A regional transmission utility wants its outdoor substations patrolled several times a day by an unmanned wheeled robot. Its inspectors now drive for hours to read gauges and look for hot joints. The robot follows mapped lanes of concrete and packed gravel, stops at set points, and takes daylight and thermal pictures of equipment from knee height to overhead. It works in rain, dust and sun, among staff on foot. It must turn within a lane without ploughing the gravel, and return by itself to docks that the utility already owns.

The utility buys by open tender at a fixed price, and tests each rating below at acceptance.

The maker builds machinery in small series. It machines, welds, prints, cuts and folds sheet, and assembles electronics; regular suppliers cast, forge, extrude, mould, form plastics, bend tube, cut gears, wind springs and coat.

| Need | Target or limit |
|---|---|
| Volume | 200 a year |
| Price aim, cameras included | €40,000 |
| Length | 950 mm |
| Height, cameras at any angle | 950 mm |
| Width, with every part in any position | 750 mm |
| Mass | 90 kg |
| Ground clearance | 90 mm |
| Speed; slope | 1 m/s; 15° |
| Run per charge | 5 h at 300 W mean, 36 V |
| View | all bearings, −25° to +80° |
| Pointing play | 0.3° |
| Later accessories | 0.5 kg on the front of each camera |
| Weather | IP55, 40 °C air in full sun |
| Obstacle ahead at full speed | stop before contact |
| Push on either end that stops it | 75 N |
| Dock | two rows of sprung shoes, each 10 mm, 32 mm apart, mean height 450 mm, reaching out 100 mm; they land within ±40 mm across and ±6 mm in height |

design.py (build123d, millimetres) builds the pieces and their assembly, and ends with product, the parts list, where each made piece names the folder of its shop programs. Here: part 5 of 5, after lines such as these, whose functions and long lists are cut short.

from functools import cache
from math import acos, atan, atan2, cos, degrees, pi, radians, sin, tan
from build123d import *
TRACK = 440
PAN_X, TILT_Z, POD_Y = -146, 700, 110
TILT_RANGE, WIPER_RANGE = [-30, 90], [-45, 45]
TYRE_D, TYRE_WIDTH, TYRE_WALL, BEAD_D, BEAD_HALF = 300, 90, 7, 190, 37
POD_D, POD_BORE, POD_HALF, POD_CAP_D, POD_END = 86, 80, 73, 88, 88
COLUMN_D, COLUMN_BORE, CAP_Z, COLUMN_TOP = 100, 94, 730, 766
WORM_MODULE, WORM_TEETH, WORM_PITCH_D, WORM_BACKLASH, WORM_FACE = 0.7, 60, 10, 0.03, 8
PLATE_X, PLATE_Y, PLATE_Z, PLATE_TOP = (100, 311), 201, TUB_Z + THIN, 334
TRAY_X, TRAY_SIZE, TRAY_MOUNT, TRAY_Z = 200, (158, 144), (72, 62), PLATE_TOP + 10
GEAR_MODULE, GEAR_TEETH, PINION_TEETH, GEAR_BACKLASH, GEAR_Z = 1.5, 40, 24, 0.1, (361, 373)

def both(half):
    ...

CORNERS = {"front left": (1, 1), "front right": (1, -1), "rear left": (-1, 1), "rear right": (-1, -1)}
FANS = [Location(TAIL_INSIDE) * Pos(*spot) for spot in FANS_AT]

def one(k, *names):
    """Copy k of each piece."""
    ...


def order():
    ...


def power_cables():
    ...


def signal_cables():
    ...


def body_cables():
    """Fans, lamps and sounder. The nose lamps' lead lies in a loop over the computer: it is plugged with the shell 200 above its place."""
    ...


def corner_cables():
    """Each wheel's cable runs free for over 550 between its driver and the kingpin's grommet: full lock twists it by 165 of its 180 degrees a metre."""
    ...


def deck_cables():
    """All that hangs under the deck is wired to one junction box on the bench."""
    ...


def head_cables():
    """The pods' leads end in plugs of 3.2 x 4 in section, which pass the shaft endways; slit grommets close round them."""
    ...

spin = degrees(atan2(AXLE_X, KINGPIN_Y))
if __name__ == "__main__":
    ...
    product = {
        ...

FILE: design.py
        "couples": [*[{"follows": f"{corner} servo", "drive": f"{corner} steer", "ratio": -GEAR_TEETH / PINION_TEETH, "between": one(k, "Steering pinion", "Steering gear")}
                      for k, corner in enumerate(CORNERS, 1)],
                    {"follows": "pan servo", "drive": "pan", "ratio": -WORM_TEETH, "between": one(1, "Worm", "Worm wheel")},
                    {"follows": "tilt servo", "drive": "tilt", "ratio": WORM_TEETH, "between": one(2, "Worm", "Worm wheel")}],
        # Wheel: 0.53 N m x 30 x 0.85. Steering: 0.25 N m x 83 x 0.82. Pan and tilt: 0.03 N m x 6.6 x 0.9 x 60 x 0.43.
        "drives": [*[{"joint": f"{corner} drive", "by": one(k, "Drive reducer", "Drive shaft"), "rated": 13, "peak": 35, "speed": 420, "brake": True} for k, corner in enumerate(CORNERS, 1)],
                   *[{"joint": f"{corner} steer", "by": one(k, "Steering servo", "Steering servo shaft"), "rated": 17, "peak": 25, "speed": 90, "brake": True} for k, corner in enumerate(CORNERS, 1)],
                   {"joint": "pan", "by": one(1, "Head servo", "Head servo shaft"), "rated": 4, "peak": 6, "speed": 60},
                   {"joint": "tilt", "by": one(2, "Head servo", "Head servo shaft"), "rated": 4, "peak": 6, "speed": 30},
                   {"joint": "wipe", "by": one(1, "Wiper servo", "Wiper shaft"), "rated": 0.1, "peak": 0.25, "speed": 120}],
        "tools": [{"on": f"Front cap-{k}", "at": [PAN_X + POD_END, y, TILT_Z], "payload_kg": 0.5} for k, y in enumerate(both(POD_Y), 1)],
        "rolls": {"along": [1, 0, 0], "wheels": [[f"{corner} drive", f"Tyre-{k}"] for k, corner in enumerate(CORNERS, 1)]},

        # 36 V, 100 A: the pack's terminal fuse and isolating relay; with the main switch off, no lead outside the pack is live. Its BMS tells charge,
        #   current and temperature over CAN, through the control board's battery socket.
        # 36 V, 80 A: sleeved 10 mm2 cores for 125 C to the fuse block, the contactor and each side's two servo drivers; 76 A with all eight motors at their peak.
        #   Each driver feeds its corner's wheel motor (15 A peak), brake and encoder through the 8 mm torsion cable in the kingpin, which also brings back the brake
        #   lever's switch; its steering servo (4 A peak) and brake through the 6 mm cable; and it reads the steering encoder through the 3 mm one.
        # 36 V, 2 A: precharge. A relay and 47 ohm on the control board fill the drivers' capacitors round the open contactor, which closes on 1 V or less.
        # 36 V, 15 A: charging contacts on the tail panel, two 2.5 mm2 cores inside the body, diode, 20 A fuse. The diode keeps the bare contacts dead off the dock,
        #   whose sprung shoes reach over the rear bumper.
        # 36 V, 10 A: fuse block to the converter.
        # 24 V, 8 A: converter to the control board, 7 A at the peak. Always on, by fuse: 2.5 A the computer (1.4 A with router, front rangers and ground sensors),
        #   2 A the head (0.5 A), 1 A the drivers' logic and encoders (0.4 A), and 2 A relays, scanner, rear rangers, fans, lamps and sounder (1.1 A).
        #   Behind stop relay B: 2 A the pan servo's bridge (1.5 A peak), 2.5 A tilt and wiper (1.8 A peak), and 0.5 A relay A's contact.
        # 24 V in the head, through the slip ring's three 5 A ways: the switched rail feeds the bridges of tilt servo and wiper (held to 0.3 A), the other the lamp
        #   and a 1 A fuse for each pod; the microphone hangs on the thermal camera. Each camera has its own Ethernet link to its own port of the router.
        # 5 V, 0.5 A on each board: read heads, servo encoders and the inertial unit. 3.3 V: the controllers and the wiper's angle sensor.
        # Air: two fans blow 50 m3/h in at the tail and out under the computer, which carries off 70 W of losses and 75 W of sun at 9 K.
        # Stop: one contact of the stop button holds relay B, and so cuts all eleven drives. Its other contact, the four brake levers' switches, the four bumper switches
        #   and the scanner's field contact, in series, hold relay A. Both relays' contacts, in series, feed the contactor's coil, the precharge relay, and the drivers'
        #   torque enable and release of all eight brakes. Computer, radio, cameras and encoders stay on. If the mirror contact tells of a welded contactor,
        #   the pack's relay is opened.
        #   The field reaches 500 ahead of the bumper; a stop from 1.1 m/s takes 170, and 300 down a slope of 15 degrees. The computer also stops the robot
        #   when the front rangers or ground sensors see an obstacle. The control locks out sideways travel, and holds the corners to 0.05 m/s in turns on the spot.
        #   Backward and inside the field it creeps at 0.05 m/s,
        #   which stops it in 3 of the bumpers' 5 to 17 of stroke. Inside the field only the field's contact is bridged; a bumper, only to creep away from what it met.
        # Warning: the four amber lamps flash whenever it moves. The sounder sounds for 2 s before it starts, and while it goes backward, turns on the spot or has a bridge closed.
        #   The push buttons' rings show ready, charging and fault.
        "cables": power_cables() + signal_cables() + body_cables() + corner_cables() + deck_cables() + head_cables(),
        "order": order(),
        "show": [{"move": {"roll": 600, "wipe": WIPER_RANGE[0]}, "seconds": 1.5},
                 {"move": {"pan": -60, "tilt": 35, "wipe": WIPER_RANGE[1]}, "seconds": 1.5},
                 {"move": {"pan": 50, "tilt": -25, **{f"{corner} steer": -e * s * spin for corner, (e, s) in CORNERS.items()}}, "seconds": 2},
                 {"move": {"pan": 0, "tilt": 0, **{f"{corner} steer": 0 for corner in CORNERS}}, "seconds": 1},
                 {"move": {"roll": 1000}, "seconds": 1}],
        "spec": {"grams": 80000, "size": [847, TRACK + TYRE_WIDTH, COLUMN_TOP], "volts": 36, "watts": 300, "run_hours": 5, "ip": 55,
                 "flows": [{"of": "air", "in": list((blower * Pos(0, 32, 1)).position), "out": [TRAY_X, 0, PLATE_Z]} for blower in FANS]},
    }
